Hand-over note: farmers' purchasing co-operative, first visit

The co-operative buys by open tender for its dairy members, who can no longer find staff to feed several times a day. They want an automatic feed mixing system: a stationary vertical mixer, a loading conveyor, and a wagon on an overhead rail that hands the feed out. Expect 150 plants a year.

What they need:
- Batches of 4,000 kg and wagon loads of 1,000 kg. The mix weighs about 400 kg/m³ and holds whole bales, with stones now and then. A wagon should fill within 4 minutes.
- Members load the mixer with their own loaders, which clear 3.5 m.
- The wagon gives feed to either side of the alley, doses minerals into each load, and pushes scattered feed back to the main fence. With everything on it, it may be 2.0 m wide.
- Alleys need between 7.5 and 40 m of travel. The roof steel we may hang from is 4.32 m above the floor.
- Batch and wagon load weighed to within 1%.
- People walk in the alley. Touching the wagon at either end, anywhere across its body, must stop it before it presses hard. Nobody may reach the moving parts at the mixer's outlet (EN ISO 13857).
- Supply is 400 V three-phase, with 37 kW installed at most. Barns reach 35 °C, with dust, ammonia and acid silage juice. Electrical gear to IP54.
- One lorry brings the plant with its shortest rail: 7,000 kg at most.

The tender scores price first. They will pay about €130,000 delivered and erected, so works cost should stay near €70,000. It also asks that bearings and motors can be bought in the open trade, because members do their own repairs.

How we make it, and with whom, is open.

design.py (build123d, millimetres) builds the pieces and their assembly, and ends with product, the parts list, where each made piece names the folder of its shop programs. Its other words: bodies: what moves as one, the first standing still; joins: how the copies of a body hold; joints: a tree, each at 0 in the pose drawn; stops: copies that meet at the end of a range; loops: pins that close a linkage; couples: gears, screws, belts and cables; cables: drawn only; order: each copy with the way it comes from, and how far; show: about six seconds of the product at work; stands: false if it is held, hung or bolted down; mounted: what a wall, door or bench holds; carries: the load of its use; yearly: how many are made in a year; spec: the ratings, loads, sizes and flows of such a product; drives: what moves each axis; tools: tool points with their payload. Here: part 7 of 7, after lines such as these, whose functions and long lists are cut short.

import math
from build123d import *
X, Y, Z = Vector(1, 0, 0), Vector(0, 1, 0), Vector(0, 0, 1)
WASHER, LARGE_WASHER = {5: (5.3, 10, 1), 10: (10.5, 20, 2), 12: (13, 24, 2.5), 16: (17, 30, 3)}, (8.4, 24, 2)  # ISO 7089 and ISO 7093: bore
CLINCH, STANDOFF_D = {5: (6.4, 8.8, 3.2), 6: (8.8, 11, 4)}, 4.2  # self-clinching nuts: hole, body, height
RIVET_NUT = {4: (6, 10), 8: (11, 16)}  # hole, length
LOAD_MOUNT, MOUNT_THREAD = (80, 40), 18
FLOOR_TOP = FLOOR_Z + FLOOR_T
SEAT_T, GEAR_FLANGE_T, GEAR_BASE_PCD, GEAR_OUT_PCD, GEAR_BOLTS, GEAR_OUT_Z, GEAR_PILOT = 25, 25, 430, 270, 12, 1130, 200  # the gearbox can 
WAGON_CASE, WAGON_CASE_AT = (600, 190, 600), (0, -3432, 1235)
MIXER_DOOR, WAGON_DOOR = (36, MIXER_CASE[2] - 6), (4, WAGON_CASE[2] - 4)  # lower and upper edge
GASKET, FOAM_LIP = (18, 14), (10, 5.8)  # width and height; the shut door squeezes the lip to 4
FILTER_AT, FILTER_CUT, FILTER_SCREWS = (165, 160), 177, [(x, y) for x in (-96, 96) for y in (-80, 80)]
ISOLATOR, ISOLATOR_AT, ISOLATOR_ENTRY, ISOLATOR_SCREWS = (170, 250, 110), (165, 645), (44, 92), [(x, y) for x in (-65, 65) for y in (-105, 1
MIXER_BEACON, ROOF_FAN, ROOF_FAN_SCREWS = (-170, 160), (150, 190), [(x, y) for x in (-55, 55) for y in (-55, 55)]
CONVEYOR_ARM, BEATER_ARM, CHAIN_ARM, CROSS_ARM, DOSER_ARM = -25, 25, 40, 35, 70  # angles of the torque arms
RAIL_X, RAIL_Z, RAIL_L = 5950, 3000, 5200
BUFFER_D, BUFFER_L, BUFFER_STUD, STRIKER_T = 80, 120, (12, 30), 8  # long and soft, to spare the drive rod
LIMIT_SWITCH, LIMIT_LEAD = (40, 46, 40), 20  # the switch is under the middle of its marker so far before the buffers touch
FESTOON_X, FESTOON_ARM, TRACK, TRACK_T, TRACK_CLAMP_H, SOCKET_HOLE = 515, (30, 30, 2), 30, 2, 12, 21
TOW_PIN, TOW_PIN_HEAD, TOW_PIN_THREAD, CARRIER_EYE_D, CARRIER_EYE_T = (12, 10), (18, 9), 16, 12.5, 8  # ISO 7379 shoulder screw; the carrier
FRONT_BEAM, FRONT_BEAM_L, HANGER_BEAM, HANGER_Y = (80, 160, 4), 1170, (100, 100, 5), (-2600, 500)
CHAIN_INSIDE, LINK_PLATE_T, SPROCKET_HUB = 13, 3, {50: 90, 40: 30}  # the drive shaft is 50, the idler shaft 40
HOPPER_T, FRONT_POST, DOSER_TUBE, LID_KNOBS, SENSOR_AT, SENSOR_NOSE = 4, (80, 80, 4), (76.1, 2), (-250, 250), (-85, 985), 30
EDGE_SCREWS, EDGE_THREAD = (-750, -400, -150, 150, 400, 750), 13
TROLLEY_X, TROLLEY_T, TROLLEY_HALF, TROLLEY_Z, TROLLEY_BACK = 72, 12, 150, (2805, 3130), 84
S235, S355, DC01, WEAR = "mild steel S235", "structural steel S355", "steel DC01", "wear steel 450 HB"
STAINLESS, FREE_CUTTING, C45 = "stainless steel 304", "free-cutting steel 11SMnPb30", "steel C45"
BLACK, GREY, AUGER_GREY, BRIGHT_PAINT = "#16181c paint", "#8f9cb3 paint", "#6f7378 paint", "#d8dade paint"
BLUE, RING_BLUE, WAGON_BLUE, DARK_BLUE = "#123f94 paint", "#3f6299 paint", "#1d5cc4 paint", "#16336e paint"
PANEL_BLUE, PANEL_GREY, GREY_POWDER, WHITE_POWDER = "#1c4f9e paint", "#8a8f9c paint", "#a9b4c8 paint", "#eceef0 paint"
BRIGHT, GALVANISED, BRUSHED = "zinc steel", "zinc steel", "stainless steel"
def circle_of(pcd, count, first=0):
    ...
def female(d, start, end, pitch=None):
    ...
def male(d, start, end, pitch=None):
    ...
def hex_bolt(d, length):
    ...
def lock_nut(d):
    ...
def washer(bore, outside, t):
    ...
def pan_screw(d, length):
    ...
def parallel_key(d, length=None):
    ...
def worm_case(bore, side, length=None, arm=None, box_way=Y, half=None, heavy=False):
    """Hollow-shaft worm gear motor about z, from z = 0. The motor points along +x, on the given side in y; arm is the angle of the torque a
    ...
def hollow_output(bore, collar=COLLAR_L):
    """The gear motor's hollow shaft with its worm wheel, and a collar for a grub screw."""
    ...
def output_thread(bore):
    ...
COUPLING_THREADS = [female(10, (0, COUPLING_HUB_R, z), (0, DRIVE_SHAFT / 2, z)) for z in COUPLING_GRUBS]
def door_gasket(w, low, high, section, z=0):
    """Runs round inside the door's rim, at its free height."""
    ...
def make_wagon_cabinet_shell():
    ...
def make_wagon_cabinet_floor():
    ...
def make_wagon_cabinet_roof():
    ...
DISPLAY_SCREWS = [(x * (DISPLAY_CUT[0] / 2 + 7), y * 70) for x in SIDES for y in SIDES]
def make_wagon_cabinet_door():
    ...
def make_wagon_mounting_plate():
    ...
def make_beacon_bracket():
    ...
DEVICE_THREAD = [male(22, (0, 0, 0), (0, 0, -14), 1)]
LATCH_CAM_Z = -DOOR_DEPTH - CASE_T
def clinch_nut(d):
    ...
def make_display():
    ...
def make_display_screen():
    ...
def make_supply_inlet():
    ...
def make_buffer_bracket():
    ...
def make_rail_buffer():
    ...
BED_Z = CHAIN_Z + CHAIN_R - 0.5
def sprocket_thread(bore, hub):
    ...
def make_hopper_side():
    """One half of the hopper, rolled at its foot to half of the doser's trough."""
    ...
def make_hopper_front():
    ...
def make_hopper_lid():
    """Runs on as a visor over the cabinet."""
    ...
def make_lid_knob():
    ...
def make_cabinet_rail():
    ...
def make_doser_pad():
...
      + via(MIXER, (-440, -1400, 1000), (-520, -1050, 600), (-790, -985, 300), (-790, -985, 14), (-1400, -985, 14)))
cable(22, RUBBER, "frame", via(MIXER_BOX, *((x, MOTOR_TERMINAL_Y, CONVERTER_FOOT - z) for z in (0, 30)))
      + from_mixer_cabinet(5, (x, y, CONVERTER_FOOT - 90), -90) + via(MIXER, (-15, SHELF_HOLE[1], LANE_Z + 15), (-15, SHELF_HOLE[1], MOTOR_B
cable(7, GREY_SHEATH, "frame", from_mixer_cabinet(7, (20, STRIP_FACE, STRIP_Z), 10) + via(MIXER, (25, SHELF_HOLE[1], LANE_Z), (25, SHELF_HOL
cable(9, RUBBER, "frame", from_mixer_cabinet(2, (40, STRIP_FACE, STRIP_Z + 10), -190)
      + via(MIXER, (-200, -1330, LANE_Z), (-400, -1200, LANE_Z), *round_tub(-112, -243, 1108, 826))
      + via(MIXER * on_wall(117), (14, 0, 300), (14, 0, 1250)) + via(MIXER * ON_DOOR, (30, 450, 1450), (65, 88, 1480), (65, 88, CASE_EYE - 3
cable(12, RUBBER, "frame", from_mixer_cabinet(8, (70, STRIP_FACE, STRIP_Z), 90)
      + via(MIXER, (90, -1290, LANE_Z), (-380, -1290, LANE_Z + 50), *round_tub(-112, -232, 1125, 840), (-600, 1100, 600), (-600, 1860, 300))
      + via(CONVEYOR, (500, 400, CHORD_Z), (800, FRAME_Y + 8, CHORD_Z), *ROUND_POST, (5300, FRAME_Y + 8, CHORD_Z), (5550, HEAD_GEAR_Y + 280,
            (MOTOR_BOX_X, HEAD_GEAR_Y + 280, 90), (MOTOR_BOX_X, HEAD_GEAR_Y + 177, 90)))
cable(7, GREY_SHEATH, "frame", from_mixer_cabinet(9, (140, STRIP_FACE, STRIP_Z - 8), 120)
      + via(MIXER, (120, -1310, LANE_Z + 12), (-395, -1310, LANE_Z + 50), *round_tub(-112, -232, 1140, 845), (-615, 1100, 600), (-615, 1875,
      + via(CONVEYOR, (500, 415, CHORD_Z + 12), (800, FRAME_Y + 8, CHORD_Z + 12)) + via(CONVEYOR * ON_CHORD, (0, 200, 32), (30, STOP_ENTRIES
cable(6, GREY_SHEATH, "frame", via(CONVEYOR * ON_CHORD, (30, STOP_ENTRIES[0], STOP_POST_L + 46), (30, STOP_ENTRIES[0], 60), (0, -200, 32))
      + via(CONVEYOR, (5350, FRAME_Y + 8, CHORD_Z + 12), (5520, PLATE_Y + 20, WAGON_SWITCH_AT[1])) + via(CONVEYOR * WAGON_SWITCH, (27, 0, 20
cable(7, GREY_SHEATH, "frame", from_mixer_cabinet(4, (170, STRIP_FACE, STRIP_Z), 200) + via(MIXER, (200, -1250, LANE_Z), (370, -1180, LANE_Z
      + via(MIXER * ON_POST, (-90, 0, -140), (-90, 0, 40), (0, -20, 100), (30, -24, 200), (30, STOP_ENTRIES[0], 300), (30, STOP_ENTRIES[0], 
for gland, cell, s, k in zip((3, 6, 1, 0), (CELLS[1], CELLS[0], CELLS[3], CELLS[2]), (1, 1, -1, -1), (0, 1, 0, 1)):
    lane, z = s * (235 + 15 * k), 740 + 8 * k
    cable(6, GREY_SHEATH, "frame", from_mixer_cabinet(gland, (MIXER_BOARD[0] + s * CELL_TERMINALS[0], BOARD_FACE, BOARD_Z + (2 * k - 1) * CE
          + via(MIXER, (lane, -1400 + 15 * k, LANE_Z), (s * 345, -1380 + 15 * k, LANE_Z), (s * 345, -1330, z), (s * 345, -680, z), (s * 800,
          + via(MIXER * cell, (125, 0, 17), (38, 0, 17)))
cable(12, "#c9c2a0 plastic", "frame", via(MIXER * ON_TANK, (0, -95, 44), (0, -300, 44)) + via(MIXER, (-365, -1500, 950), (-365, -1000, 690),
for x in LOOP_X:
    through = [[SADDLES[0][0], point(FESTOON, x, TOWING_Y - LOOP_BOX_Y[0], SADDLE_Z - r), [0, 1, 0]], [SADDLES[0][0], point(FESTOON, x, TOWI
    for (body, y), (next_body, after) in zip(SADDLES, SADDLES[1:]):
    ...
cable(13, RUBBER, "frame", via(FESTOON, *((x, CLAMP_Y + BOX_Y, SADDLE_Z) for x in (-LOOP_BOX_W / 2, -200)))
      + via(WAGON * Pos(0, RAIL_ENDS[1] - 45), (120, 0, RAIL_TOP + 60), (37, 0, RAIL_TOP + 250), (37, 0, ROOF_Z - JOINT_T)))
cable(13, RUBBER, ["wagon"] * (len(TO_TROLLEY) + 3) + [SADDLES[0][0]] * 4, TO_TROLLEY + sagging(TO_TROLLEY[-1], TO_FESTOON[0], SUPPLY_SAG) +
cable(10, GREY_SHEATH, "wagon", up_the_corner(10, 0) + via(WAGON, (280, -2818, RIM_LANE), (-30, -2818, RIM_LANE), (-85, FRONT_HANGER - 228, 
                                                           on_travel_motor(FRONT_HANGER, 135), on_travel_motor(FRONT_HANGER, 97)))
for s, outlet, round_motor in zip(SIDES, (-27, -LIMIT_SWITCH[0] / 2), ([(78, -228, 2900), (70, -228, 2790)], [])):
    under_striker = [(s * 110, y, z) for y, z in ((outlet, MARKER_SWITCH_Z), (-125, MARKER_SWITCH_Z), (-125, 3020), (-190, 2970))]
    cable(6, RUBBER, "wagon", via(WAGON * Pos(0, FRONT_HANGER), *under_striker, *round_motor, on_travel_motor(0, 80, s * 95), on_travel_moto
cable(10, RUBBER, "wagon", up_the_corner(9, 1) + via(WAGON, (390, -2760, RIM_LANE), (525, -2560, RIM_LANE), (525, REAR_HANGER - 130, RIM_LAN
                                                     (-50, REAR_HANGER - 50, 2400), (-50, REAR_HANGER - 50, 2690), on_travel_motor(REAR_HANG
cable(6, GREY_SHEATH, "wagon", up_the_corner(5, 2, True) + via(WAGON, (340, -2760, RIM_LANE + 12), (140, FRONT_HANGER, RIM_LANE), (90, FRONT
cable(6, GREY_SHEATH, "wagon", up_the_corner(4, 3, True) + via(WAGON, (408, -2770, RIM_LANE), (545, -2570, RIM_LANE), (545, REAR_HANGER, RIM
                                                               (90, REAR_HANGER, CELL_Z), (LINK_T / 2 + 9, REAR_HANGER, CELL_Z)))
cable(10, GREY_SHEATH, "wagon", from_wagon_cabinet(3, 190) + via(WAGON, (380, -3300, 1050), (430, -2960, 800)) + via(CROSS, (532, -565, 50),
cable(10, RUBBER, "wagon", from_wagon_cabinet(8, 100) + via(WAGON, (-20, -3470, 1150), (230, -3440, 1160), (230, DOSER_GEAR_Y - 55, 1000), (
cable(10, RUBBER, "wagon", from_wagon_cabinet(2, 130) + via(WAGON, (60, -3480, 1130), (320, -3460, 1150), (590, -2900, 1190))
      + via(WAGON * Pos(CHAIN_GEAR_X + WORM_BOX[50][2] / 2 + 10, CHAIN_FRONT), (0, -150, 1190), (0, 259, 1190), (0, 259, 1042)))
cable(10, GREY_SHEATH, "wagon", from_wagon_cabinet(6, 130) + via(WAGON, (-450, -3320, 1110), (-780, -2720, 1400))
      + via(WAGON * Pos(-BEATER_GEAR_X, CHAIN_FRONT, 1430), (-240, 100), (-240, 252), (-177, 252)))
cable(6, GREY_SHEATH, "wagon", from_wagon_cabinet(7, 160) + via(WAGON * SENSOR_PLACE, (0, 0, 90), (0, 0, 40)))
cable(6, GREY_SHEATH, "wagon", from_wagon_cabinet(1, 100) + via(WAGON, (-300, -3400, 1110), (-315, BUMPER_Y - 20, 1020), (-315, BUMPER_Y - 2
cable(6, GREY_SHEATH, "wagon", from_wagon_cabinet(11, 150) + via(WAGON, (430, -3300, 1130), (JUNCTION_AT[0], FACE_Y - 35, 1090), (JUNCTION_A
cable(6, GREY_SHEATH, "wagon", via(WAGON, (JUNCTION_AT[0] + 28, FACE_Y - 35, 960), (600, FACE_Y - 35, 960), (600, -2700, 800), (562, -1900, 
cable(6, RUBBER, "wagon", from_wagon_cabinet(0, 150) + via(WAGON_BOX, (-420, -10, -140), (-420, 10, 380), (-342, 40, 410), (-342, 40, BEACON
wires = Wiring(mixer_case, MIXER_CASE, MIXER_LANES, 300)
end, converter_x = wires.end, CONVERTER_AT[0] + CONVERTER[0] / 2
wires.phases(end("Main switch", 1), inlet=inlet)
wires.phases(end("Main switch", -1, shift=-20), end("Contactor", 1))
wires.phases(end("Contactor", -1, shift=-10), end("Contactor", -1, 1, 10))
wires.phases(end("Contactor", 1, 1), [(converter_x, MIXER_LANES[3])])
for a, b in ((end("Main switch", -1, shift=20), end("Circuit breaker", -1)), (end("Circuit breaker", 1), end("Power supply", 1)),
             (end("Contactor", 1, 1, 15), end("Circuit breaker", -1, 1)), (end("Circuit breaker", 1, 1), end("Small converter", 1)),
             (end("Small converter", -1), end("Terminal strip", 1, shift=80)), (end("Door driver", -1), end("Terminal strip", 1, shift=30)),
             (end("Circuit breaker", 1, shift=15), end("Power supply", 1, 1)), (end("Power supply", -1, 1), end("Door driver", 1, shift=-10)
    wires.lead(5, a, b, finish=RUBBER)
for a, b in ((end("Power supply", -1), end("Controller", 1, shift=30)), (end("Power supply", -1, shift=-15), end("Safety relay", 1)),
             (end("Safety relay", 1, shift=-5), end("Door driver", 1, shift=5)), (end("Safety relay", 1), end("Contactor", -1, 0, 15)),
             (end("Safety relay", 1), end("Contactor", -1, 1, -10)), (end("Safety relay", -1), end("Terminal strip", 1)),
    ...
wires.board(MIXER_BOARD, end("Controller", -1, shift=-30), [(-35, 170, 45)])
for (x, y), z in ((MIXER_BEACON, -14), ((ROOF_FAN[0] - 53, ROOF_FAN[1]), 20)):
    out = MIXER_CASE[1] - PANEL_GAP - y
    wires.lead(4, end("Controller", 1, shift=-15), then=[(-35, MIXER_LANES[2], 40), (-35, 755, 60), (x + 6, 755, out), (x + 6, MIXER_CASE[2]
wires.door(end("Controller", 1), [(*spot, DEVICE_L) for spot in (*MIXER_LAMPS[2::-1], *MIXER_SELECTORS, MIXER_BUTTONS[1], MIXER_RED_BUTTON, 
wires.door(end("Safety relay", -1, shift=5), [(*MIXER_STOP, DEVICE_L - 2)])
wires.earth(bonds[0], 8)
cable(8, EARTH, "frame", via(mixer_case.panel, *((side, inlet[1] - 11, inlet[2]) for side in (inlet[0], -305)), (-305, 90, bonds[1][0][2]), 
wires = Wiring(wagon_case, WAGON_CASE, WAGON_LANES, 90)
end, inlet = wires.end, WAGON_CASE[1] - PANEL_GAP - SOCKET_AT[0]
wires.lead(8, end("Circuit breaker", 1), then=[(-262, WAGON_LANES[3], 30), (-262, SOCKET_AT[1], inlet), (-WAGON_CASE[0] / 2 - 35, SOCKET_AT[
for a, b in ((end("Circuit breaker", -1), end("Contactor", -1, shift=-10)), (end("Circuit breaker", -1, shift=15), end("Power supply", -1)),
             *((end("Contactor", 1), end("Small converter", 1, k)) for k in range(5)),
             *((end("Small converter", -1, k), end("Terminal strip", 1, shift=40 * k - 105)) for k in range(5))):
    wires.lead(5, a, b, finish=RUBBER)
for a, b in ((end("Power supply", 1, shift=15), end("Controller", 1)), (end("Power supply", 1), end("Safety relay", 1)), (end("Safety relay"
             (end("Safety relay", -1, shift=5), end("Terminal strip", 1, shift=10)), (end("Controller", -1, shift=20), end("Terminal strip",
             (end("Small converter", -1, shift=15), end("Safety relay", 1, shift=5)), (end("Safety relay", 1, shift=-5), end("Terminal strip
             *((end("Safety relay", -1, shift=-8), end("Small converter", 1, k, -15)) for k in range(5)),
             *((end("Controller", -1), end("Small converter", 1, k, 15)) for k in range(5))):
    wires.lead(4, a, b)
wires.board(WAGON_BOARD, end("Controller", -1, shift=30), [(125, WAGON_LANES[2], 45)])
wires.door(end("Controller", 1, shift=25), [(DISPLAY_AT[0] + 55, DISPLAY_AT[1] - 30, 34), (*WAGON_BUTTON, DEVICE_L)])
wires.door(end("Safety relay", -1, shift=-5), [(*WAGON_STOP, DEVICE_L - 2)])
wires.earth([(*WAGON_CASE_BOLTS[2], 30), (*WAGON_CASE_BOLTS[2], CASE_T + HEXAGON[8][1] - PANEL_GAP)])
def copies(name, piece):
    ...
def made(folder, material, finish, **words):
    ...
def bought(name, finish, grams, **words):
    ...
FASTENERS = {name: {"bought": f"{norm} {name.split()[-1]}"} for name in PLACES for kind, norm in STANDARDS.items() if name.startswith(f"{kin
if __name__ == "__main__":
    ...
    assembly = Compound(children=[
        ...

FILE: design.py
        *copies("Clinch nut M6", clinch_nut(6)),  # Clinch nut M6
        *copies("Hopper side", make_hopper_side()),  # Hopper side
        *copies("Hopper front", make_hopper_front()),  # Hopper front
        *copies("Cabinet rail", make_cabinet_rail()),  # Cabinet rail
        *copies("Doser pad", make_doser_pad()),  # Doser pad
        *copies("Doser seal", make_doser_seal()),  # Doser seal
        *copies("Bumper bar", make_bumper_bar()),  # Bumper bar
        *copies("Edge carrier", make_edge_carrier()),  # Edge carrier
        *copies("Thread lock screw M5x35", pan_screw(5, 35)),  # Thread lock screw M5x35
        *copies("Doser shaft", make_doser_shaft()),  # Doser shaft
        *copies("Dosing spiral", make_dosing_spiral()),  # Dosing spiral
        *copies("Doser gear motor", worm_case(25, -1, 200, DOSER_ARM, -X)),  # Doser gear motor
        *copies("Doser gear motor output", hollow_output(25)),  # Doser gear motor output
        *copies("Level sensor", small_box(54, 46, 40, SENSOR_NOSE)),  # Level sensor
        *copies("Junction box", small_box(56, 135, 70)),  # Junction box
        *copies("Safety edge", make_safety_edge()),  # Safety edge
        *copies("Wagon cabinet shell", make_wagon_cabinet_shell()),  # Wagon cabinet shell
        *copies("Wagon mounting plate", make_wagon_mounting_plate()),  # Wagon mounting plate
        *copies("Wagon cabinet floor", make_wagon_cabinet_floor()),  # Wagon cabinet floor
        *copies("Wagon cabinet roof", make_wagon_cabinet_roof()),  # Wagon cabinet roof
        *copies("Beacon bracket", make_beacon_bracket()),  # Beacon bracket
        *copies("Supply inlet", make_supply_inlet()),  # Supply inlet
        *copies("Thread lock screw M5x12", pan_screw(5, 12)),  # Thread lock screw M5x12
        *copies("Wagon cabinet door", make_wagon_cabinet_door()),  # Wagon cabinet door
        *copies("Wagon gasket foot", door_gasket(WAGON_CASE[0], *WAGON_DOOR, GASKET)),  # Wagon gasket foot

        *copies("Wagon gasket lip", door_gasket(WAGON_CASE[0], *WAGON_DOOR, FOAM_LIP, GASKET[1])),  # Wagon gasket lip
        *copies("Display", make_display()),  # Display
        *copies("Display screen", make_display_screen()),  # Display screen
        *copies("Hopper lid", make_hopper_lid()),  # Hopper lid
        *copies("Lid knob", make_lid_knob()),  # Lid knob
        *copies("Trolley floor", make_trolley_floor()),  # Trolley floor
        *copies("Trolley lug", make_trolley_lug()),  # Trolley lug
        *copies("Trolley back", make_trolley_back()),  # Trolley back
        *copies("Trolley plate", make_trolley_plate()),  # Trolley plate
        *copies("Striker plate", make_striker_plate()),  # Striker plate
        *copies("Towing arm", make_towing_arm()),  # Towing arm
        *copies("Rod sleeve", make_rod_sleeve()),  # Rod sleeve
        *copies("Marker switch", small_box(54, 46, 40)),  # Marker switch
        *copies("End limit switch", small_box(*LIMIT_SWITCH)),  # End limit switch
        *copies("Trolley shaft", make_trolley_shaft()),  # Trolley shaft
        *copies("Key 8x7x125", parallel_key(25, PINION_KEY_L)),  # Key 8x7x125
        *copies("Travel gear motor", make_travel_gear_motor()),  # Travel gear motor
        *copies("Travel gear motor output", hollow_output(25, 1)),  # Travel gear motor output
        *copies("Drive gear", make_drive_gear()),  # Drive gear
        *copies("Thread lock bolt M8x25", hex_bolt(8, 25)),  # Thread lock bolt M8x25
        *copies("Trolley wheel", make_trolley_wheel()),  # Trolley wheel
        *copies("Wheel bearing outer", make_wheel_bearing_outer()),  # Wheel bearing outer
        *copies("Wheel bearing inner", make_wheel_bearing_inner()),  # Wheel bearing inner
        *copies("Wheel axle", make_wheel_axle()),  # Wheel axle
        *copies("Rail wiper", make_rail_wiper()),  # Rail wiper
        *copies("Washer M5", washer(*WASHER[5])),  # Washer M5
        *copies("Thread lock screw M5x20", pan_screw(5, 20)),  # Thread lock screw M5x20
        *copies("Hanger bush", make_hanger_bush()),  # Hanger bush
        *copies("Hanger load cell", make_hanger_load_cell()),  # Hanger load cell
        *copies("Bolt M20x90", hex_bolt(20, 90)),  # Bolt M20x90
        *copies("Lock nut M20", lock_nut(20)),  # Lock nut M20
        *copies("Hanger bar", make_hanger_bar()),  # Hanger bar
        *copies("Drive rod", make_drive_rod()),  # Drive rod
        *copies("Safety lug", make_safety_lug()),  # Safety lug
        *copies("Safety chain", make_safety_chain()),  # Safety chain
        *copies("Buffer bracket", make_buffer_bracket()),  # Buffer bracket
        *copies("Bolt M12x45", hex_bolt(12, 45)),  # Bolt M12x45
        *copies("Rail buffer", make_rail_buffer()),  # Rail buffer
    ])

product = {
    "name": "Automatic feed mixing system: vertical mixer, loading conveyor and rail wagon",
    "yearly": 150,
    "pieces": {
        "Washer M5": {"bought": "ISO7089 M5"},
        "Washer M10": {"bought": "ISO7089 M10"},
        "Washer M12": {"bought": "ISO7089 M12"},
        "Washer M16": {"bought": "ISO7089 M16"},
        "Large washer M8": bought("large washer ISO 7093 M8", "zinc steel", 6),
        "Rivet nut M4": bought("knurled blind rivet nut M4, flush head", "zinc steel", 1, threads=[female(4, (0, 0, 0), (0, 0, -RIVET_NUT[4][1]))]),
        "Rivet nut M8": bought("knurled blind rivet nut M8, flush head", "zinc steel", 5, threads=[female(8, (0, 0, 0), (0, 0, -RIVET_NUT[8][1]))]),
        "Key 8x7x40": bought("parallel key DIN 6885 A 8x7x40", "steel", 17),
        "Key 12x8x56": bought("parallel key DIN 6885 A 12x8x56", "steel", 40),
        "Key 18x11x100": bought("parallel key DIN 6885 A 18x11x100", "steel", 150),
        "Key 14x9x90": bought("parallel key DIN 6885 A 14x9x90", "steel", 86),
        "Key 14x9x125": bought("parallel key DIN 6885 A 14x9x125", "steel", 120),
        "Flange bearing 208 housing": bought("two-bolt flange bearing unit ISO 3228, sealed insert 208, bore 40", "#4a525c paint", 1300),
        "Flange bearing 208 ring": bought("two-bolt flange bearing unit ISO 3228, sealed insert 208, bore 40", "steel", 500, threads=[female(6, (0, 28, 42), (0, 20, 42))]),
        "Flange bearing 210 housing": bought("two-bolt flange bearing unit ISO 3228, sealed insert 210, bore 50", "#4a525c paint", 1600),
        "Flange bearing 210 ring": bought("two-bolt flange bearing unit ISO 3228, sealed insert 210, bore 50", "steel", 700, threads=[female(6, (0, 33, 46), (0, 25, 46))]),
        "Flange bearing 205 housing": bought("two-bolt flange bearing unit ISO 3228, sealed insert 205, bore 25", "#8d9196 paint", 450),
        "Flange bearing 205 ring": bought("two-bolt flange bearing unit ISO 3228, sealed insert 205, bore 25", "steel", 170, threads=[female(6, (0, 20.5, 33), (0, 12.5, 33))]),
        "Foot": made("foot", S235, BLACK),
        "Leg": made("leg", S235, BLACK),
        "Leg sleeve": made("leg_sleeve", S235, BLACK),
        "Leg bush": made("leg_bush", S355, "zinc steel"),
        "Sleeve cap": made("sleeve_cap", S235, BLACK),
        "End beam": made("end_beam", S235, BLACK),
        "Leg gusset": made("leg_gusset", S235, BLACK),
        "Side beam": made("side_beam", S235, BLACK),
        "Crush tube": made("crush_tube", S235, BLACK),
        "Cell pad": made("cell_pad", S235, BLACK),
        "Mixer load cell": bought("shear beam load cell 5 t, 2 mV/V, IP67", "stainless steel", 1600),
        "Load mount": bought("elastomer load mount for a 5 t shear beam cell, 80 x 40, M16", "zinc steel", 1100,
                             threads=[female(16, (0, 0, 0), (0, 0, MOUNT_THREAD)), male(16, (0, 0, LOAD_MOUNT[1]), (0, 0, LOAD_MOUNT[1] + MOUNT_THREAD))]),
        "Floor half": made("floor_half", S355, BLUE),
        "Gearbox seat": made("gearbox_seat", S355, BLACK),
        "Cross bearer": made("cross_bearer", S355, BLACK),
        "Long bearer": made("long_bearer", S355, BLACK),
        "Weigh block": made("weigh_block", S355, BLACK),
        "Drive cheek": made("drive_cheek", S355, BLACK),
        "Wall sector": made("wall_sector", S355, BLUE),
        "Slotted wall sector": made("slotted_wall_sector", S355, BLUE),
        "Door wall sector": made("door_wall_sector", S355, BLUE),
        "Wear band": made("wear_band", S355, BLUE),
        "Rim segment": made("rim_segment", S235, BLUE),
        "Ring facet": made("ring_facet", S235, RING_BLUE),
        "Ring rib": made("ring_rib", S235, BLUE),
        "Door sill": made("door_sill", S355, BLUE),
        "Door guide": made("door_guide", S355, BLUE),
        "Door jamb": made("door_jamb", S355, BLUE),
        "Door slide": made("door_slide", "HDPE", "black plastic"),
        "Door": made("door", S235, BLUE),
        "Door rib": made("door_rib", S235, BLUE),
        "Sill lip": bought("rubber sealing strip 45 x 6", "black rubber", 260, material="rubber NBR"),
        "Sill strip": made("sill_strip", S235, "zinc steel"),
        "Actuator lug": made("actuator_lug", S355, BLUE),
        "Door actuator case": bought("electric linear actuator 24 V 360 W, 7 kN at 20 mm/s, stroke 800, ball screw with holding brake, potentiometer and end switches", "#8d9196 paint", 11000),
        "Door actuator rod": bought("electric linear actuator 24 V 360 W, 7 kN at 20 mm/s, stroke 800, ball screw with holding brake, potentiometer and end switches", "chrome", 3000),
        "Actuator bush": made("actuator_bush", S355, "zinc steel"),
        "Counter-knife bush": made("counter_knife_bush", S355, "zinc steel"),
        "Counter-knife cheek": made("counter_knife_cheek", S355, BLUE),
        "Counter-knife": made("counter_knife", WEAR, "blackened steel"),
        "Index bolt housing": bought("spring-loaded index bolt 16 mm with flange and T-handle, stroke 25", "zinc steel", 260),
        "Index bolt": bought("spring-loaded index bolt 16 mm with flange and T-handle, stroke 25", "zinc steel", 240),
        "Lower core": made("lower_core", S355, AUGER_GREY),
        "Core flange": made("core_flange", S355, AUGER_GREY),
        "Upper core": made("upper_core", S355, AUGER_GREY),
        "Cap ring": made("cap_ring", S355, AUGER_GREY),
        "Core cap": made("core_cap", S355, AUGER_GREY),
        "Flight 1": made("flight_1", S355, AUGER_GREY),
        "Flight 2": made("flight_2", S355, AUGER_GREY),
        "Flight 3": made("flight_3", S355, AUGER_GREY),
        "Flight 4": made("flight_4", S355, AUGER_GREY),
        "Flight 5": made("flight_5", S355, AUGER_GREY),
        "Auger knife": made("auger_knife", "alloy steel 42CrMo4", "blackened steel"),
        "Knife screw": bought("countersunk screw ISO 10642 M16x45, 10.9", "zinc steel", 75, threads=[male(16, (0, 0, -9), (0, 0, -45))]),
        "Scraper screw": {"bought": "ISO10642 M12x25"},
        "Scraper bar": made("scraper_bar", S355, AUGER_GREY),
        "Scraper": made("scraper", WEAR, "blackened steel"),
        "Planetary gearbox case": bought("right-angle planetary gearbox 16:1, 22 kNm, with taper roller output bearings and cassette seal", "#23262b paint", 165000),
        "Planetary gearbox output": bought("right-angle planetary gearbox 16:1, 22 kNm, with taper roller output bearings and cassette seal", "steel", 66000, threads=[female(20, (x, y, GEAR_OUT_Z), (x, y, GEAR_OUT_Z - 40)) for x, y in circle_of(GEAR_OUT_PCD, GEAR_BOLTS)]),
        "Planetary gearbox input": bought("right-angle planetary gearbox 16:1, 22 kNm, with taper roller output bearings and cassette seal", "steel", 9000),
        "Shaft coupling": bought("curved-tooth gear coupling, 2280 N m, bores 60 with keyways", "#4a525c paint", 12000, threads=COUPLING_THREADS),
        "Shear bolt coupling": bought("curved-tooth gear coupling with shear bolt, 2280 N m, shears at 1400 N m, bores 60 with keyways", "#4a525c paint", 13000, threads=COUPLING_THREADS),
        "Drive shaft": made("drive_shaft", C45, "steel"),
        "Shaft guard": made("shaft_guard", S235, BLACK),
        "Drive bulkhead": made("drive_bulkhead", S235, BLACK),
        "Reducer tray": made("reducer_tray", S235, BLACK),
        "Reducer case": bought("in-line planetary reducer 3.5:1, 1400 N m, foot mounted, input IEC 200", "#1f4fa6 paint", 52000),
        "Reducer input": bought("in-line planetary reducer 3.5:1, 1400 N m, foot mounted, input IEC 200", "steel", 4500),
        "Reducer output": bought("in-line planetary reducer 3.5:1, 1400 N m, foot mounted, input IEC 200", "steel", 9000),
        "Auger motor stator": bought("induction motor IEC 200L B5, 400 V 30 kW, 1470 rpm, 195 N m, IP55, with thermistors and encoder", "#1f4fa6 paint", 185000),
        "Auger motor rotor": bought("induction motor IEC 200L B5, 400 V 30 kW, 1470 rpm, 195 N m, IP55, with thermistors and encoder", "#9b9890 paint", 65000),
        "Oil tank": bought("oil header tank 1 l with sight glass and breather", "#d8d4c4 plastic", 1300),
        "Shelf": made("shelf", S235, BLACK),
        "Cabinet stand": made("cabinet_stand", S235, GREY),
        "Stand plug": bought("blind grommet for a 40 hole", "black rubber", 20, material="rubber EPDM"),
        "Cabinet deck": made("cabinet_deck", S235, GREY),
        "Ladder hoop": made("ladder_hoop", S235, BRIGHT),
        "Rung": made("rung", S235, BRIGHT),
        "Drilled rung": made("drilled_rung", S235, BRIGHT),
        "Lower ladder stay": made("lower_ladder_stay", S235, BLACK),
        "Upper ladder stay": made("upper_ladder_stay", S235, BLUE),
        "Stop post": made("stop_post", S235, BLACK),
        "Stop button box": bought("stop button enclosure IP66 with two cable entries", "#f0c419 plastic", 220, threads=[female(22, (0, 0, 50), (0, 0, 36), 1)]),
        "Mixer cabinet shell": made("mixer_cabinet_shell", DC01, GREY_POWDER),
        "Mixer cabinet floor": made("mixer_cabinet_floor", DC01, GREY_POWDER),
        "Mixer cabinet roof": made("mixer_cabinet_roof", DC01, GREY_POWDER),
        "Cabinet side panel": made("cabinet_side_panel", DC01, PANEL_BLUE),
        "Vented side panel": made("vented_side_panel", DC01, PANEL_BLUE),
        "Inlet filter": bought("cabinet filter grille 204 x 204 with mat, IP54", "#aab2bd plastic", 350, threads=[female(4, (x, y, 0), (x, y, 8)) for x, y in FILTER_SCREWS]),
        "Isolator": bought("enclosed main isolator 400 V 100 A, 3 poles, IP65, with M40 gland and padlockable handle", "#aab2bd plastic", 1600, threads=[female(5, (x, y, 0), (x, y, 10)) for x, y in ISOLATOR_SCREWS]),
        "Isolator handle": bought("enclosed main isolator 400 V 100 A, 3 poles, IP65, with M40 gland and padlockable handle", "#d3202a plastic", 90),
        "Mixer gasket foot": bought("self-adhesive EPDM door gasket 18 x 20 with foam lip, 2.8 m", "black rubber", 750, material="rubber EPDM"),
        "Mixer gasket lip": bought("self-adhesive EPDM door gasket 18 x 20 with foam lip, 2.8 m", "black rubber", 30, material="EPDM foam"),
        "Wagon gasket foot": bought("self-adhesive EPDM door gasket 18 x 20 with foam lip, 2.2 m", "black rubber", 600, material="rubber EPDM"),
        "Wagon gasket lip": bought("self-adhesive EPDM door gasket 18 x 20 with foam lip, 2.2 m", "black rubber", 30, material="EPDM foam"),
        "Mixer cabinet door": made("mixer_cabinet_door", DC01, PANEL_BLUE),
        "Mixer mounting plate": made("mixer_mounting_plate", DC01, GREY_POWDER),
        "Wagon cabinet shell": made("wagon_cabinet_shell", DC01, WHITE_POWDER),
        "Wagon cabinet floor": made("wagon_cabinet_floor", DC01, WHITE_POWDER),
        "Wagon cabinet roof": made("wagon_cabinet_roof", DC01, WHITE_POWDER),
        "Wagon cabinet door": made("wagon_cabinet_door", DC01, WHITE_POWDER),
        "Wagon mounting plate": made("wagon_mounting_plate", DC01, WHITE_POWDER),
        "Beacon bracket": made("beacon_bracket", S235, WHITE_POWDER),
        "Hinge pin half": bought("weld-on lift-off hinge 15 x 70", "#c9cbc8 paint", 45, material=S235),
        "Hinge socket half": bought("weld-on lift-off hinge 15 x 70", "#c9cbc8 paint", 40, material=S235),
        "Latch housing": bought("quarter-turn cabinet latch, double bit", "#3a3d42 paint", 35, threads=DEVICE_THREAD),
        "Latch spindle": bought("quarter-turn cabinet latch, double bit", "chrome", 15, threads=[female(4, (0, 0, LATCH_CAM_Z - 4), (0, 0, LATCH_CAM_Z + 9))]),
        "Latch tongue": bought("cam for quarter-turn latch, with a ramp that draws the door in", "zinc steel", 20),
        "Pilot lamp": bought("pilot lamp 22 mm, LED 24 V 0.5 W", "#27b57a plastic", 20, threads=DEVICE_THREAD),
        "Push button": bought("push button 22 mm, 24 V", "#6f93bd plastic", 30, threads=DEVICE_THREAD),
        "Red push button": bought("push button 22 mm, 24 V, break contact", "#b5262c plastic", 30, threads=DEVICE_THREAD),
        "Stop button": bought("emergency stop button 22 mm, mushroom 40, two break contacts", "#d3202a plastic", 60, threads=DEVICE_THREAD),
        "Selector switch": bought("selector switch 22 mm, three positions, 24 V", "black plastic", 35, threads=DEVICE_THREAD),
        "Stop collar": bought("yellow legend collar 90 mm for stop buttons", "#f0c419 plastic", 12),
        "Panel nut": bought("ring nut M22 x 1 for panel devices", "black plastic", 3, threads=[female(22, (0, 0, 0), (0, 0, 6), 1)]),
        "Cable gland M20": bought("cable gland M20 x 1.5, IP68", "#b9bcbd plastic", 12, threads=[male(20, (0, 0, 0), (0, 0, -10), 1.5)]),
        "Cable gland M32": bought("cable gland M32 x 1.5, IP68", "#b9bcbd plastic", 32, threads=[male(32, (0, 0, 0), (0, 0, -10), 1.5)]),
        "Gland nut M20": bought("gland lock nut M20 x 1.5", "#b9bcbd plastic", 3, threads=[female(20, (0, 0, 0), (0, 0, 6), 1.5)]),
        "Gland nut M32": bought("gland lock nut M32 x 1.5", "#b9bcbd plastic", 6, threads=[female(32, (0, 0, 0), (0, 0, 6), 1.5)]),
        "Clinch nut M5": bought("self-clinching nut M5 for 2 mm sheet", "zinc steel", 1, threads=[female(5, (0, 0, -1.4), (0, 0, CLINCH[5][2]))]),
        "Clinch nut M6": bought("self-clinching nut M6", "zinc steel", 2, threads=[female(6, (0, 0, -1.4), (0, 0, CLINCH[6][2]))]),
        "Earth stud": {"bought": "STUD M5x12"},
        "Beacon base": bought("flashing beacon with horn, LED 24 V 4 W", "#2b2d31 plastic", 140, threads=DEVICE_THREAD),
        "Beacon lens": bought("flashing beacon with horn, LED 24 V 4 W", "#f2b40c plastic", 50),
        "Roof fan": bought("cabinet roof fan with filter, 24 V 12 W", "#aab2bd plastic", 1500, threads=[female(4, (x, y, 0), (x, y, 10)) for x, y in ROOF_FAN_SCREWS]),
        "Display": bought("touch panel 6 inch, 24 V 8 W", "#c3c7cf plastic", 700, threads=[female(3, (x, y, 0), (x, y, 6)) for x, y in DISPLAY_SCREWS]),
        "Display screen": bought("touch panel 6 inch, 24 V 8 W", "#5d7596 plastic", 60),
        "Supply inlet": bought("CEE inlet 400 V 16 A, 5 poles, angled, with its coupler", "#ef4656 plastic", 420),
        "DIN rail": bought("top-hat rail EN 60715 35 x 7.5, 300 long", "zinc steel", 100),
        "Main switch": bought("main switch and circuit breaker 400 V 80 A, 3 poles, lockable", "#d9d9d4 plastic", 750),
        "Circuit breaker": bought("circuit breaker 400 V 16 A, 3 poles", "#e6e6e1 plastic", 350),
        "Contactor": bought("safety contactor 400 V 80 A, coil 24 V with diode", "#4d5158 plastic", 900),
        "Power supply": bought("power supply 400 V to 24 V 20 A", "aluminium", 1100),
        "Controller": bought("programmable controller 24 V with analogue inputs and radio link", "#56606b plastic", 420),
        "Safety relay": bought("two-channel safety relay 24 V", "#f0c419 plastic", 190),
        "Door driver": bought("reversing DC motor driver 24 V 30 A with current limit", "#3f8f5f plastic", 200),
        "Small converter": bought("frequency converter 400 V 2.2 kW with safe torque off and brake output", "#33373d plastic", 1000),
        "Terminal strip": bought("terminal strip with earth terminals, 800 V 125 A", "#a9adb0 plastic", 600),
        "Auger converter": bought("frequency converter 400 V 37 kW heavy duty, 75 A, 112 A for 60 s, with filter and safe torque off, push-through flange and blown IP55 heat sink", "#33373d plastic", 24000),
        "Converter gasket": bought("self-adhesive closed-cell EPDM foam gasket 234 x 498 for the push-through flange", "black rubber", 15, material="EPDM foam"),
        "Weighing board": made("weighing_board", "FR4", "green plastic"),
        "Board standoff": {"bought": "STANDOFF M3x12"},
        "Chord": made("chord", S235, BLUE),
        "Chord lug": made("chord_lug", S235, BLUE),
        "Upright": made("upright", S235, BLUE),
        "Side panel": made("side_panel", S235, PANEL_GREY),
        "Slider bed": made("slider_bed", S235, PANEL_GREY),
        "Frame tie": made("frame_tie", S235, BLUE),
        "Scraper tie": made("scraper_tie", S235, BLUE),
        "Belt scraper": made("belt_scraper", "acetal (POM)", "black plastic"),
        "Trough guard": made("trough_guard", S235, BLUE),
        "Near hood wall": made("near_hood_wall", S235, BLUE),
        "Far hood wall": made("far_hood_wall", S235, BLUE),
        "Hood back": made("hood_back", S235, BLUE),
        "Hood chute": made("hood_chute", S235, BLUE),
        "Hood cheek": made("hood_cheek", S235, BLUE),
        "Hood cowl": made("hood_cowl", S235, BLUE),
        "Hood lid": made("hood_lid", S235, BLUE),
        "Outlet guard": made("outlet_guard", S235, BLUE),
        "Chute flap": made("chute_flap", "rubber NR", "black rubber"),
        "Flap strip": made("flap_strip", S235, "zinc steel"),
        "Tail guard": made("tail_guard", S235, BLUE),
        "Tail plate": made("tail_plate", S235, BLUE),
        "Head plate": made("head_plate", S235, BLUE),
        "Take-up plate": made("take_up_plate", S235, BLUE),
        "Take-up lug": made("take_up_lug", S235, BLUE),
        "Take-up ledge": made("take_up_ledge", S235, BLUE),
        "Strut stub": made("strut_stub", S235, BLUE),
        "Strut foot": made("strut_foot", S235, BLUE),
        "Near post": made("near_post", S235, BLUE),
        "Far post": made("far_post", S235, BLUE),
        "Near brace": made("near_brace", S235, BLUE),
        "Far brace": made("far_brace", S235, BLUE),
        "Post tie": made("post_tie", S235, BLUE),
        "Drum shell": made("drum_shell", S235, BLACK),
        "Drum lagging": bought("crowned rubber drum lagging 200 x 180 x 500, 65 Shore A", "black rubber", 3300, material="rubber NR"),
        "Drum disc": made("drum_disc", S235, BLACK),
        "Head shaft": made("head_shaft", S355, "steel"),
        "Tail shaft": made("tail_shaft", S355, "steel"),
        "Conveyor belt": bought("cleated conveyor belt with hinged lacing, 490 mm wide, 12.6 m long", "black rubber", 42000, material="rubber"),
        "Torque post": made("torque_post", S355, BLUE),
        "Conveyor gear motor": bought("worm gear motor size 90, 400 V 2.2 kW, 30:1, 47 rpm, 350 N m, hollow shaft 40, with backstop and encoder", "#2a2c30 paint", 33000),
        "Conveyor gear motor output": bought("worm gear motor size 90, 400 V 2.2 kW, 30:1, 47 rpm, 350 N m, hollow shaft 40, with backstop and encoder", "steel", 3000, threads=output_thread(40)),
        "Column": made("column", S235, GALVANISED),
        "Column plate": made("column_plate", S235, GALVANISED),
        "Joint plate": made("joint_plate", S235, GALVANISED),
        "Crossbeam flange": made("crossbeam_flange", S235, GALVANISED),
        "Drilled crossbeam flange": made("drilled_crossbeam_flange", S235, GALVANISED),
        "Crossbeam web": made("crossbeam_web", S235, GALVANISED),
        "Crossbeam stiffener": made("crossbeam_stiffener", S235, GALVANISED),
        "Rail flange": made("rail_flange", S355, GALVANISED),
        "Drilled rail flange": made("drilled_rail_flange", S355, GALVANISED),
        "Rail web": made("rail_web", S355, GALVANISED),
        "End rail web": made("end_rail_web", S355, GALVANISED),
        "End rail flange": made("end_rail_flange", S355, GALVANISED),
        "Fishplate": made("fishplate", S355, GALVANISED),
        "Tapped fishplate": made("tapped_fishplate", S355, GALVANISED),
        "Thread lock fishplate screw": {"bought": "ISO10642 M12x30"},
        "Rail hanger": made("rail_hanger", S235, GALVANISED),
        "Roof plate": made("roof_plate", S235, GALVANISED),
        "Rail marker": made("rail_marker", S235, GALVANISED),
        "Buffer bracket": made("buffer_bracket", S355, GALVANISED),
        "Rail buffer": bought("cellular polyurethane crane buffer 80 x 120 with M12 stud, soft grade, 220 J at 84 mm", "black rubber", 320,
                              threads=[male(BUFFER_STUD[0], (0, 0, 0), (0, 0, -BUFFER_STUD[1]))]),
        "Festoon arm": made("festoon_arm", S235, GALVANISED),
        "Festoon track": bought("festoon set: C-track 30 x 30 x 2 with support, joint and end clamps, cable carriers and terminal boxes", "zinc steel", 27500),
        "Festoon clamp": bought("festoon set: C-track 30 x 30 x 2 with support, joint and end clamps, cable carriers and terminal boxes", "zinc steel", 150, threads=[female(8, (0, 0, TRACK_CLAMP_H), (0, 0, 0))]),
        "Festoon carrier": bought("festoon set: C-track 30 x 30 x 2 with support, joint and end clamps, cable carriers and terminal boxes", "#6f7a8c paint", 350),
        "Festoon towing carrier": bought("festoon set: C-track 30 x 30 x 2 with support, joint and end clamps, cable carriers and terminal boxes", "#9aa3b0 paint", 1500),
        "Tow rod": made("tow_rod", S235, GALVANISED),
        "Thread lock tow pin": bought("shoulder screw ISO 7379 12 x 10, M10", "zinc steel", 35, threads=[male(10, (0, 0, 0), (0, 0, -TOW_PIN_THREAD))]),
        "Wagon side": made("wagon_side", S235, WAGON_BLUE),
        "Wagon rear wall": made("wagon_rear_wall", S235, WAGON_BLUE),
        "Wagon front wall": made("wagon_front_wall", S235, WAGON_BLUE),
        "Wagon sill": made("wagon_sill", S235, WAGON_BLUE),
        "Top rail": made("top_rail", S235, WAGON_BLUE),
        "Cross rail": made("cross_rail", S235, WAGON_BLUE),
        "Wagon rib": made("wagon_rib", S235, WAGON_BLUE),
        "Front beam": made("front_beam", S235, WAGON_BLUE),
        "Front header": made("front_header", S235, WAGON_BLUE),
        "Front post": made("front_post", S235, WAGON_BLUE),
        "Corner panel": made("corner_panel", S235, WAGON_BLUE),
        "Corner cheek": made("corner_cheek", S235, WAGON_BLUE),
        "Corner gusset": made("corner_gusset", S235, WAGON_BLUE),
        "Hanger beam": made("hanger_beam", S355, WAGON_BLUE),
        "Hanger lug": made("hanger_lug", S355, WAGON_BLUE),
        "Rod post": made("rod_post", S355, WAGON_BLUE),
        "Rod bracket": made("rod_bracket", S355, WAGON_BLUE),
        "Wagon bed": made("wagon_bed", S235, WAGON_BLUE),
        "Wear rail": made("wear_rail", S355, "steel"),
        "Bed tie": made("bed_tie", S235, WAGON_BLUE),
        "Rear apron": made("rear_apron", S235, WAGON_BLUE),
        "Apron flap": made("apron_flap", "rubber NR", "black rubber"),
        "Belly pan": made("belly_pan", S235, WAGON_BLUE),
        "Conveyor tab": made("conveyor_tab", S235, WAGON_BLUE),
        "Marker bracket": made("marker_bracket", S235, WAGON_BLUE),
        "Marker rod": made("marker_rod", S235, BRIGHT_PAINT),
        "Bearing cover": made("bearing_cover", S235, WAGON_BLUE),
        "Cover rib": made("cover_rib", S235, WAGON_BLUE),
        "Cover stiffener": made("cover_stiffener", S235, WAGON_BLUE),
        "Chain guard": made("chain_guard", DC01, WHITE_POWDER),
        "Chain case": made("chain_case", S235, WAGON_BLUE),
        "Floor sprocket": bought("conveyor chain sprocket, pitch 50.8, 12 teeth, bore 40 with keyway", "steel", 4500, threads=sprocket_thread(40, SPROCKET_HUB[40])),
        "Floor drive sprocket": bought("conveyor chain sprocket, pitch 50.8, 12 teeth, long hub, bore 50 with keyway", "steel", 5800, threads=sprocket_thread(50, SPROCKET_HUB[50])),
        "Floor chain": bought("conveyor chain, pitch 50.8, with welding links", "blackened steel", 9000, material="mild steel S235"),
        "Beater sprocket": bought("roller chain sprocket 12B-1, 19 teeth, bore 40 with keyway", "steel", 1200, threads=sprocket_thread(40, 21)),
        "Beater chain": bought("roller chain 12B-1, pitch 19.05", "blackened steel", 1400),
        "Chain tensioner": bought("automatic chain tensioner for 12B-1, sprung shoe, 130 N, stroke 70", "black plastic", 900),
        "Slat": made("slat", S235, "steel"),
        "Chain drive shaft": made("chain_drive_shaft", C45, "steel"),
        "Chain idler shaft": made("chain_idler_shaft", C45, "steel"),
        "Lower beater shaft": made("lower_beater_shaft", S355, "steel"),
        "Upper beater shaft": made("upper_beater_shaft", S355, "steel"),
        "Beater tube": made("beater_tube", S235, AUGER_GREY),
        "Beater disc": made("beater_disc", S235, AUGER_GREY),
        "Beater star": made("beater_star", S355, AUGER_GREY),
        "Long torque spacer": made("long_torque_spacer", FREE_CUTTING, "zinc steel"),
        "Beater gear motor": bought("worm gear motor size 90, 400 V 1.5 kW, 10:1, 140 rpm, 88 N m, hollow shaft 40, with encoder", "#cfd0cc paint", 29000),
        "Beater gear motor output": bought("worm gear motor size 90, 400 V 1.5 kW, 10:1, 140 rpm, 88 N m, hollow shaft 40, with encoder", "steel", 3000, threads=output_thread(40)),
        "Chain gear motor": bought("shaft-mounted worm and cycloidal gear motor, 400 V 0.37 kW, 700:1, 2 rpm, 900 N m, hollow shaft 50, with encoder", "#77726c paint", 30000),
        "Chain gear motor output": bought("shaft-mounted worm and cycloidal gear motor, 400 V 0.37 kW, 700:1, 2 rpm, 900 N m, hollow shaft 50, with encoder", "steel", 3800, threads=output_thread(50)),
        "Hopper side": made("hopper_side", S235, WAGON_BLUE),
        "Hopper front": made("hopper_front", S235, WAGON_BLUE),
        "Hopper back": made("hopper_back", S235, WAGON_BLUE),
        "Hopper lid": made("hopper_lid", DC01, "#e9d3b8 paint"),
        "Lid knob": bought("star knob screw M6 x 12", "black plastic", 15, threads=[male(6, (0, 0, 0), (0, 0, -12))]),
        "Cabinet rail": made("cabinet_rail", S235, WAGON_BLUE),
        "Doser pad": made("doser_pad", S235, WAGON_BLUE),
        "Doser seal": bought("felt sealing ring 25 x 46 x 12, greased", "#d8d4c4 plastic", 5, material="felt"),
        "Doser tube": made("doser_tube", S235, WAGON_BLUE),
        "Doser bracket": made("doser_bracket", S235, WAGON_BLUE),
        "Doser shaft": made("doser_shaft", S355, "steel"),
        "Dosing spiral": bought("rolled auger flighting 62 x 25, pitch 60", "steel", 500, material="mild steel S235"),
        "Short torque spacer": made("short_torque_spacer", FREE_CUTTING, "zinc steel"),
        "Doser gear motor": bought("worm gear motor size 50, 400 V 0.18 kW, 30:1, 47 rpm, 26 N m, hollow shaft 25, with encoder", "#dcdcd6 paint", 7500),
        "Doser gear motor output": bought("worm gear motor size 50, 400 V 0.18 kW, 30:1, 47 rpm, 26 N m, hollow shaft 25, with encoder", "steel", 900, threads=output_thread(25)),
        "Level sensor": bought("capacitive level sensor 24 V", "white plastic", 120),
        "Wagon switch": bought("optical proximity switch 24 V, range 300", "#2b2d31 plastic", 120),
        "Marker switch": bought("inductive proximity switch 24 V, range 15", "#2b2d31 plastic", 160),
        "End limit switch": bought("inductive safety proximity switch 24 V, range 15, two channels", "#2b2d31 plastic", 160),
        "Junction box": bought("junction box IP66", "white plastic", 250),
        "Bumper bar": made("bumper_bar", S235, "#7ba3e0 paint"),
        "Edge carrier": made("edge_carrier", S235, WAGON_BLUE),
        "Safety edge": bought("pressure-sensitive safety edge, flat back, 1750 long, 24 V, on an aluminium rail with M5 nuts", "#f0c419 plastic", 1740,
                              threads=[female(5, (0, 0, x), (EDGE_THREAD, 0, x)) for x in EDGE_SCREWS]),
        "Cross beam": made("cross_beam", STAINLESS, BRUSHED),
        "Cross skirt": made("cross_skirt", STAINLESS, BRUSHED),
        "Cross bed": made("cross_bed", STAINLESS, BRUSHED),
        "Discharge flap": made("discharge_flap", STAINLESS, BRUSHED),
        "Cross take-up lug": made("cross_take_up_lug", STAINLESS, BRUSHED),
        "Cross take-up ledge": made("cross_take_up_ledge", STAINLESS, BRUSHED),
        "Cross take-up plate": made("cross_take_up_plate", STAINLESS, BRUSHED),
        "Cross drum shell": made("cross_drum_shell", S235, BLACK),
        "Cross drum lagging": bought("crowned rubber drum lagging 120 x 108 x 500, 65 Shore A", "black rubber", 1100, material="rubber NR"),
        "Cross drum disc": made("cross_drum_disc", S235, BLACK),
        "Cross drive shaft": made("cross_drive_shaft", S355, "steel"),
        "Cross idler shaft": made("cross_idler_shaft", S355, "steel"),
        "Cross belt": bought("conveyor belt with hinged lacing, 490 wide, 3180 long", "black rubber", 7000, material="rubber"),
        "Cross gear motor": bought("worm gear motor size 50, 400 V 0.55 kW, 10:1, 140 rpm, 32 N m, hollow shaft 25, with encoder", "#e2dfd6 paint", 11000),
        "Cross gear motor output": bought("worm gear motor size 50, 400 V 0.55 kW, 10:1, 140 rpm, 32 N m, hollow shaft 25, with encoder", "steel", 900, threads=output_thread(25)),
        "Plough blade": made("plough_blade", S235, BLUE),
        "Plough lip": made("plough_lip", "rubber NR", "black rubber"),
        "Lip strip": made("lip_strip", S235, "zinc steel"),
        "Plough tie": made("plough_tie", S235, BLUE),
        "Plough post": made("plough_post", S235, BLUE),
        "Plough cheek": made("plough_cheek", S235, WAGON_BLUE),
        "Trolley plate": made("trolley_plate", S355, DARK_BLUE),
        "Striker plate": made("striker_plate", S355, DARK_BLUE),
        "Trolley floor": made("trolley_floor", S355, DARK_BLUE),
        "Trolley back": made("trolley_back", S355, DARK_BLUE),
        "Trolley lug": made("trolley_lug", S355, DARK_BLUE),
        "Towing arm": made("towing_arm", S235, BLUE),
        "Rod sleeve": made("rod_sleeve", S355, DARK_BLUE),
        "Rail wiper": made("rail_wiper", "acetal (POM)", "black plastic"),
        "Trolley wheel": made("trolley_wheel", C45, "steel"),
        "Wheel bearing outer": bought("double-row ball bearing 3204-2RS, 20 x 47 x 20.6", "steel", 100),
        "Wheel bearing inner": bought("double-row ball bearing 3204-2RS, 20 x 47 x 20.6", "steel", 60),
        "Wheel axle": made("wheel_axle", C45, "steel", threads=[male(16, (0, 0, AXLE_END), (0, 0, AXLE_END - AXLE_THREAD))]),
        "Drive gear": made("drive_gear", C45, "steel"),
        "Trolley shaft": made("trolley_shaft", C45, "steel"),
        "Key 8x7x125": bought("parallel key DIN 6885 A 8x7x125", "steel", 54),
        "Travel gear motor": bought("worm gear motor size 50, 400 V 0.55 kW, 30:1, 47 rpm, 81 N m, hollow shaft 25, with 5 N m brake and encoder", "#e6e6e2 paint", 12000, threads=[female(8, (-TROLLEY_BACK, y, z), (18 - TROLLEY_BACK, y, z)) for y, z in TRAVEL_TAPS]),
        "Travel gear motor output": bought("worm gear motor size 50, 400 V 0.55 kW, 30:1, 47 rpm, 81 N m, hollow shaft 25, with 5 N m brake and encoder", "steel", 800),
        "Hanger bush": made("hanger_bush", S355, "zinc steel"),
        "Hanger bar": made("hanger_bar", S355, BLUE),
        "Drive rod": made("drive_rod", "alloy steel 42CrMo4", "zinc steel"),
        "Safety lug": made("safety_lug", S355, DARK_BLUE),
        "Safety chain": bought("short-link chain 8 x 24, grade 80, 2 t, with two end links", "blackened steel", 800),
        "Hanger load cell": bought("tension link load cell 3 t with a spherical bearing in each eye, 2 mV/V, IP67", "stainless steel", 2200),
        **FASTENERS,
    },

    "bodies": BODIES,
    "joins": JOINS,
    "joints": JOINTS,
    "stops": STOPS,
    "loops": LOOPS,
    "couples": COUPLES,
    "drives": DRIVES,
    # Mixer cabinet: 400 V 80 A on a 28 mm cable, 4 x 25 mm2, through the padlockable isolator on its side and the main breaker; phases 25 mm2, earth 16 mm2.
    #   Two 24 V 20 A supplies behind a 16 A breaker: one for the controls, one for the door.
    #   Auger motor 55 A, 105 A at peak: two 80 A contactors, converter of 75 A and 112 A for 60 s, 22 mm cable; its encoder and thermistors on a 7 mm cable to the controller.
    #   Conveyor motor 5 A with encoder: 16 A breaker, small converter, 12 mm hybrid cable. Door actuator 24 V 15 A, 19 A at peak, with potentiometer: 30 A door driver, 9 mm cable.
    #   Four load cells: weighing board. Stop buttons on door, post and conveyor: safety relay, which drops both contactors, takes the torque off both converters and blocks the door driver.
    #   Wagon switch, roof fan, beacon, lamps: controller. The roof fan draws the switchgear's heat out; the air comes in through the filter.
    #   The auger's converter feeds the fans of its own heat sink, which stands outside the back wall.
    # Wagon cabinet: 400 V 16 A of its own through the festoon, the inlet, a breaker and a contactor; 24 V from its power supply.
    #   Five small converters: the two travel motors with their brakes, floor chain, beaters, cross belt, doser; a 10 mm hybrid cable to each motor and encoder.
    #   Two hanger cells: weighing board. Stop button, both safety edges and the end limit switch: safety relay, which takes the torque off all five converters,
    #   opens the brakes' own circuit and drops the contactor; the brakes grip within 60 ms.
    #   Marker switch, level sensor, beacon, display: controller.
    # In each cabinet, earth leads run from the terminals to the mounting plate, the door and the machine's frame.
    "cables": CABLES,
    "order": site.steps,
    "show": [
        {"move": {"auger": 240}, "seconds": 1.5, "steady": True},
        {"move": {"auger": 480, "door": 600, "conveyor": 430}, "seconds": 1.5, "steady": True},
        {"move": {"auger": 600, "door": 0, "conveyor": 640, "wagon": -500}, "seconds": 1},
        {"move": {"wagon": -1800, "floor chain": 60, "beaters": 1080, "cross belt": 1080, "doser": 540}, "seconds": 2.5, "steady": True},
    ],
    "tools": [{"on": "Floor half-1", "at": [600, 0, FLOOR_TOP], "payload_kg": 4000}, {"on": "Wagon bed-1", "at": [RAIL_X, sum(HANGER_Y) / 2, BED_Z], "payload_kg": 1000}],
    "carries": [{"on": floor, "newtons": 40000}, {"on": ["Wagon bed-1"], "newtons": 10000}],
    # The mass is an estimate: mixer 3700 kg, conveyor 500, wagon 1100, portal and rail 700. The watts are those of both supplies
    "spec": {"grams": 6000000, "volts": 400, "watts": 37000, "ip": 54},
    "stands": False,
    "mounted": FEET + STRUT_FEET + COLUMN_PLATES + ROOF_PLATES,
}
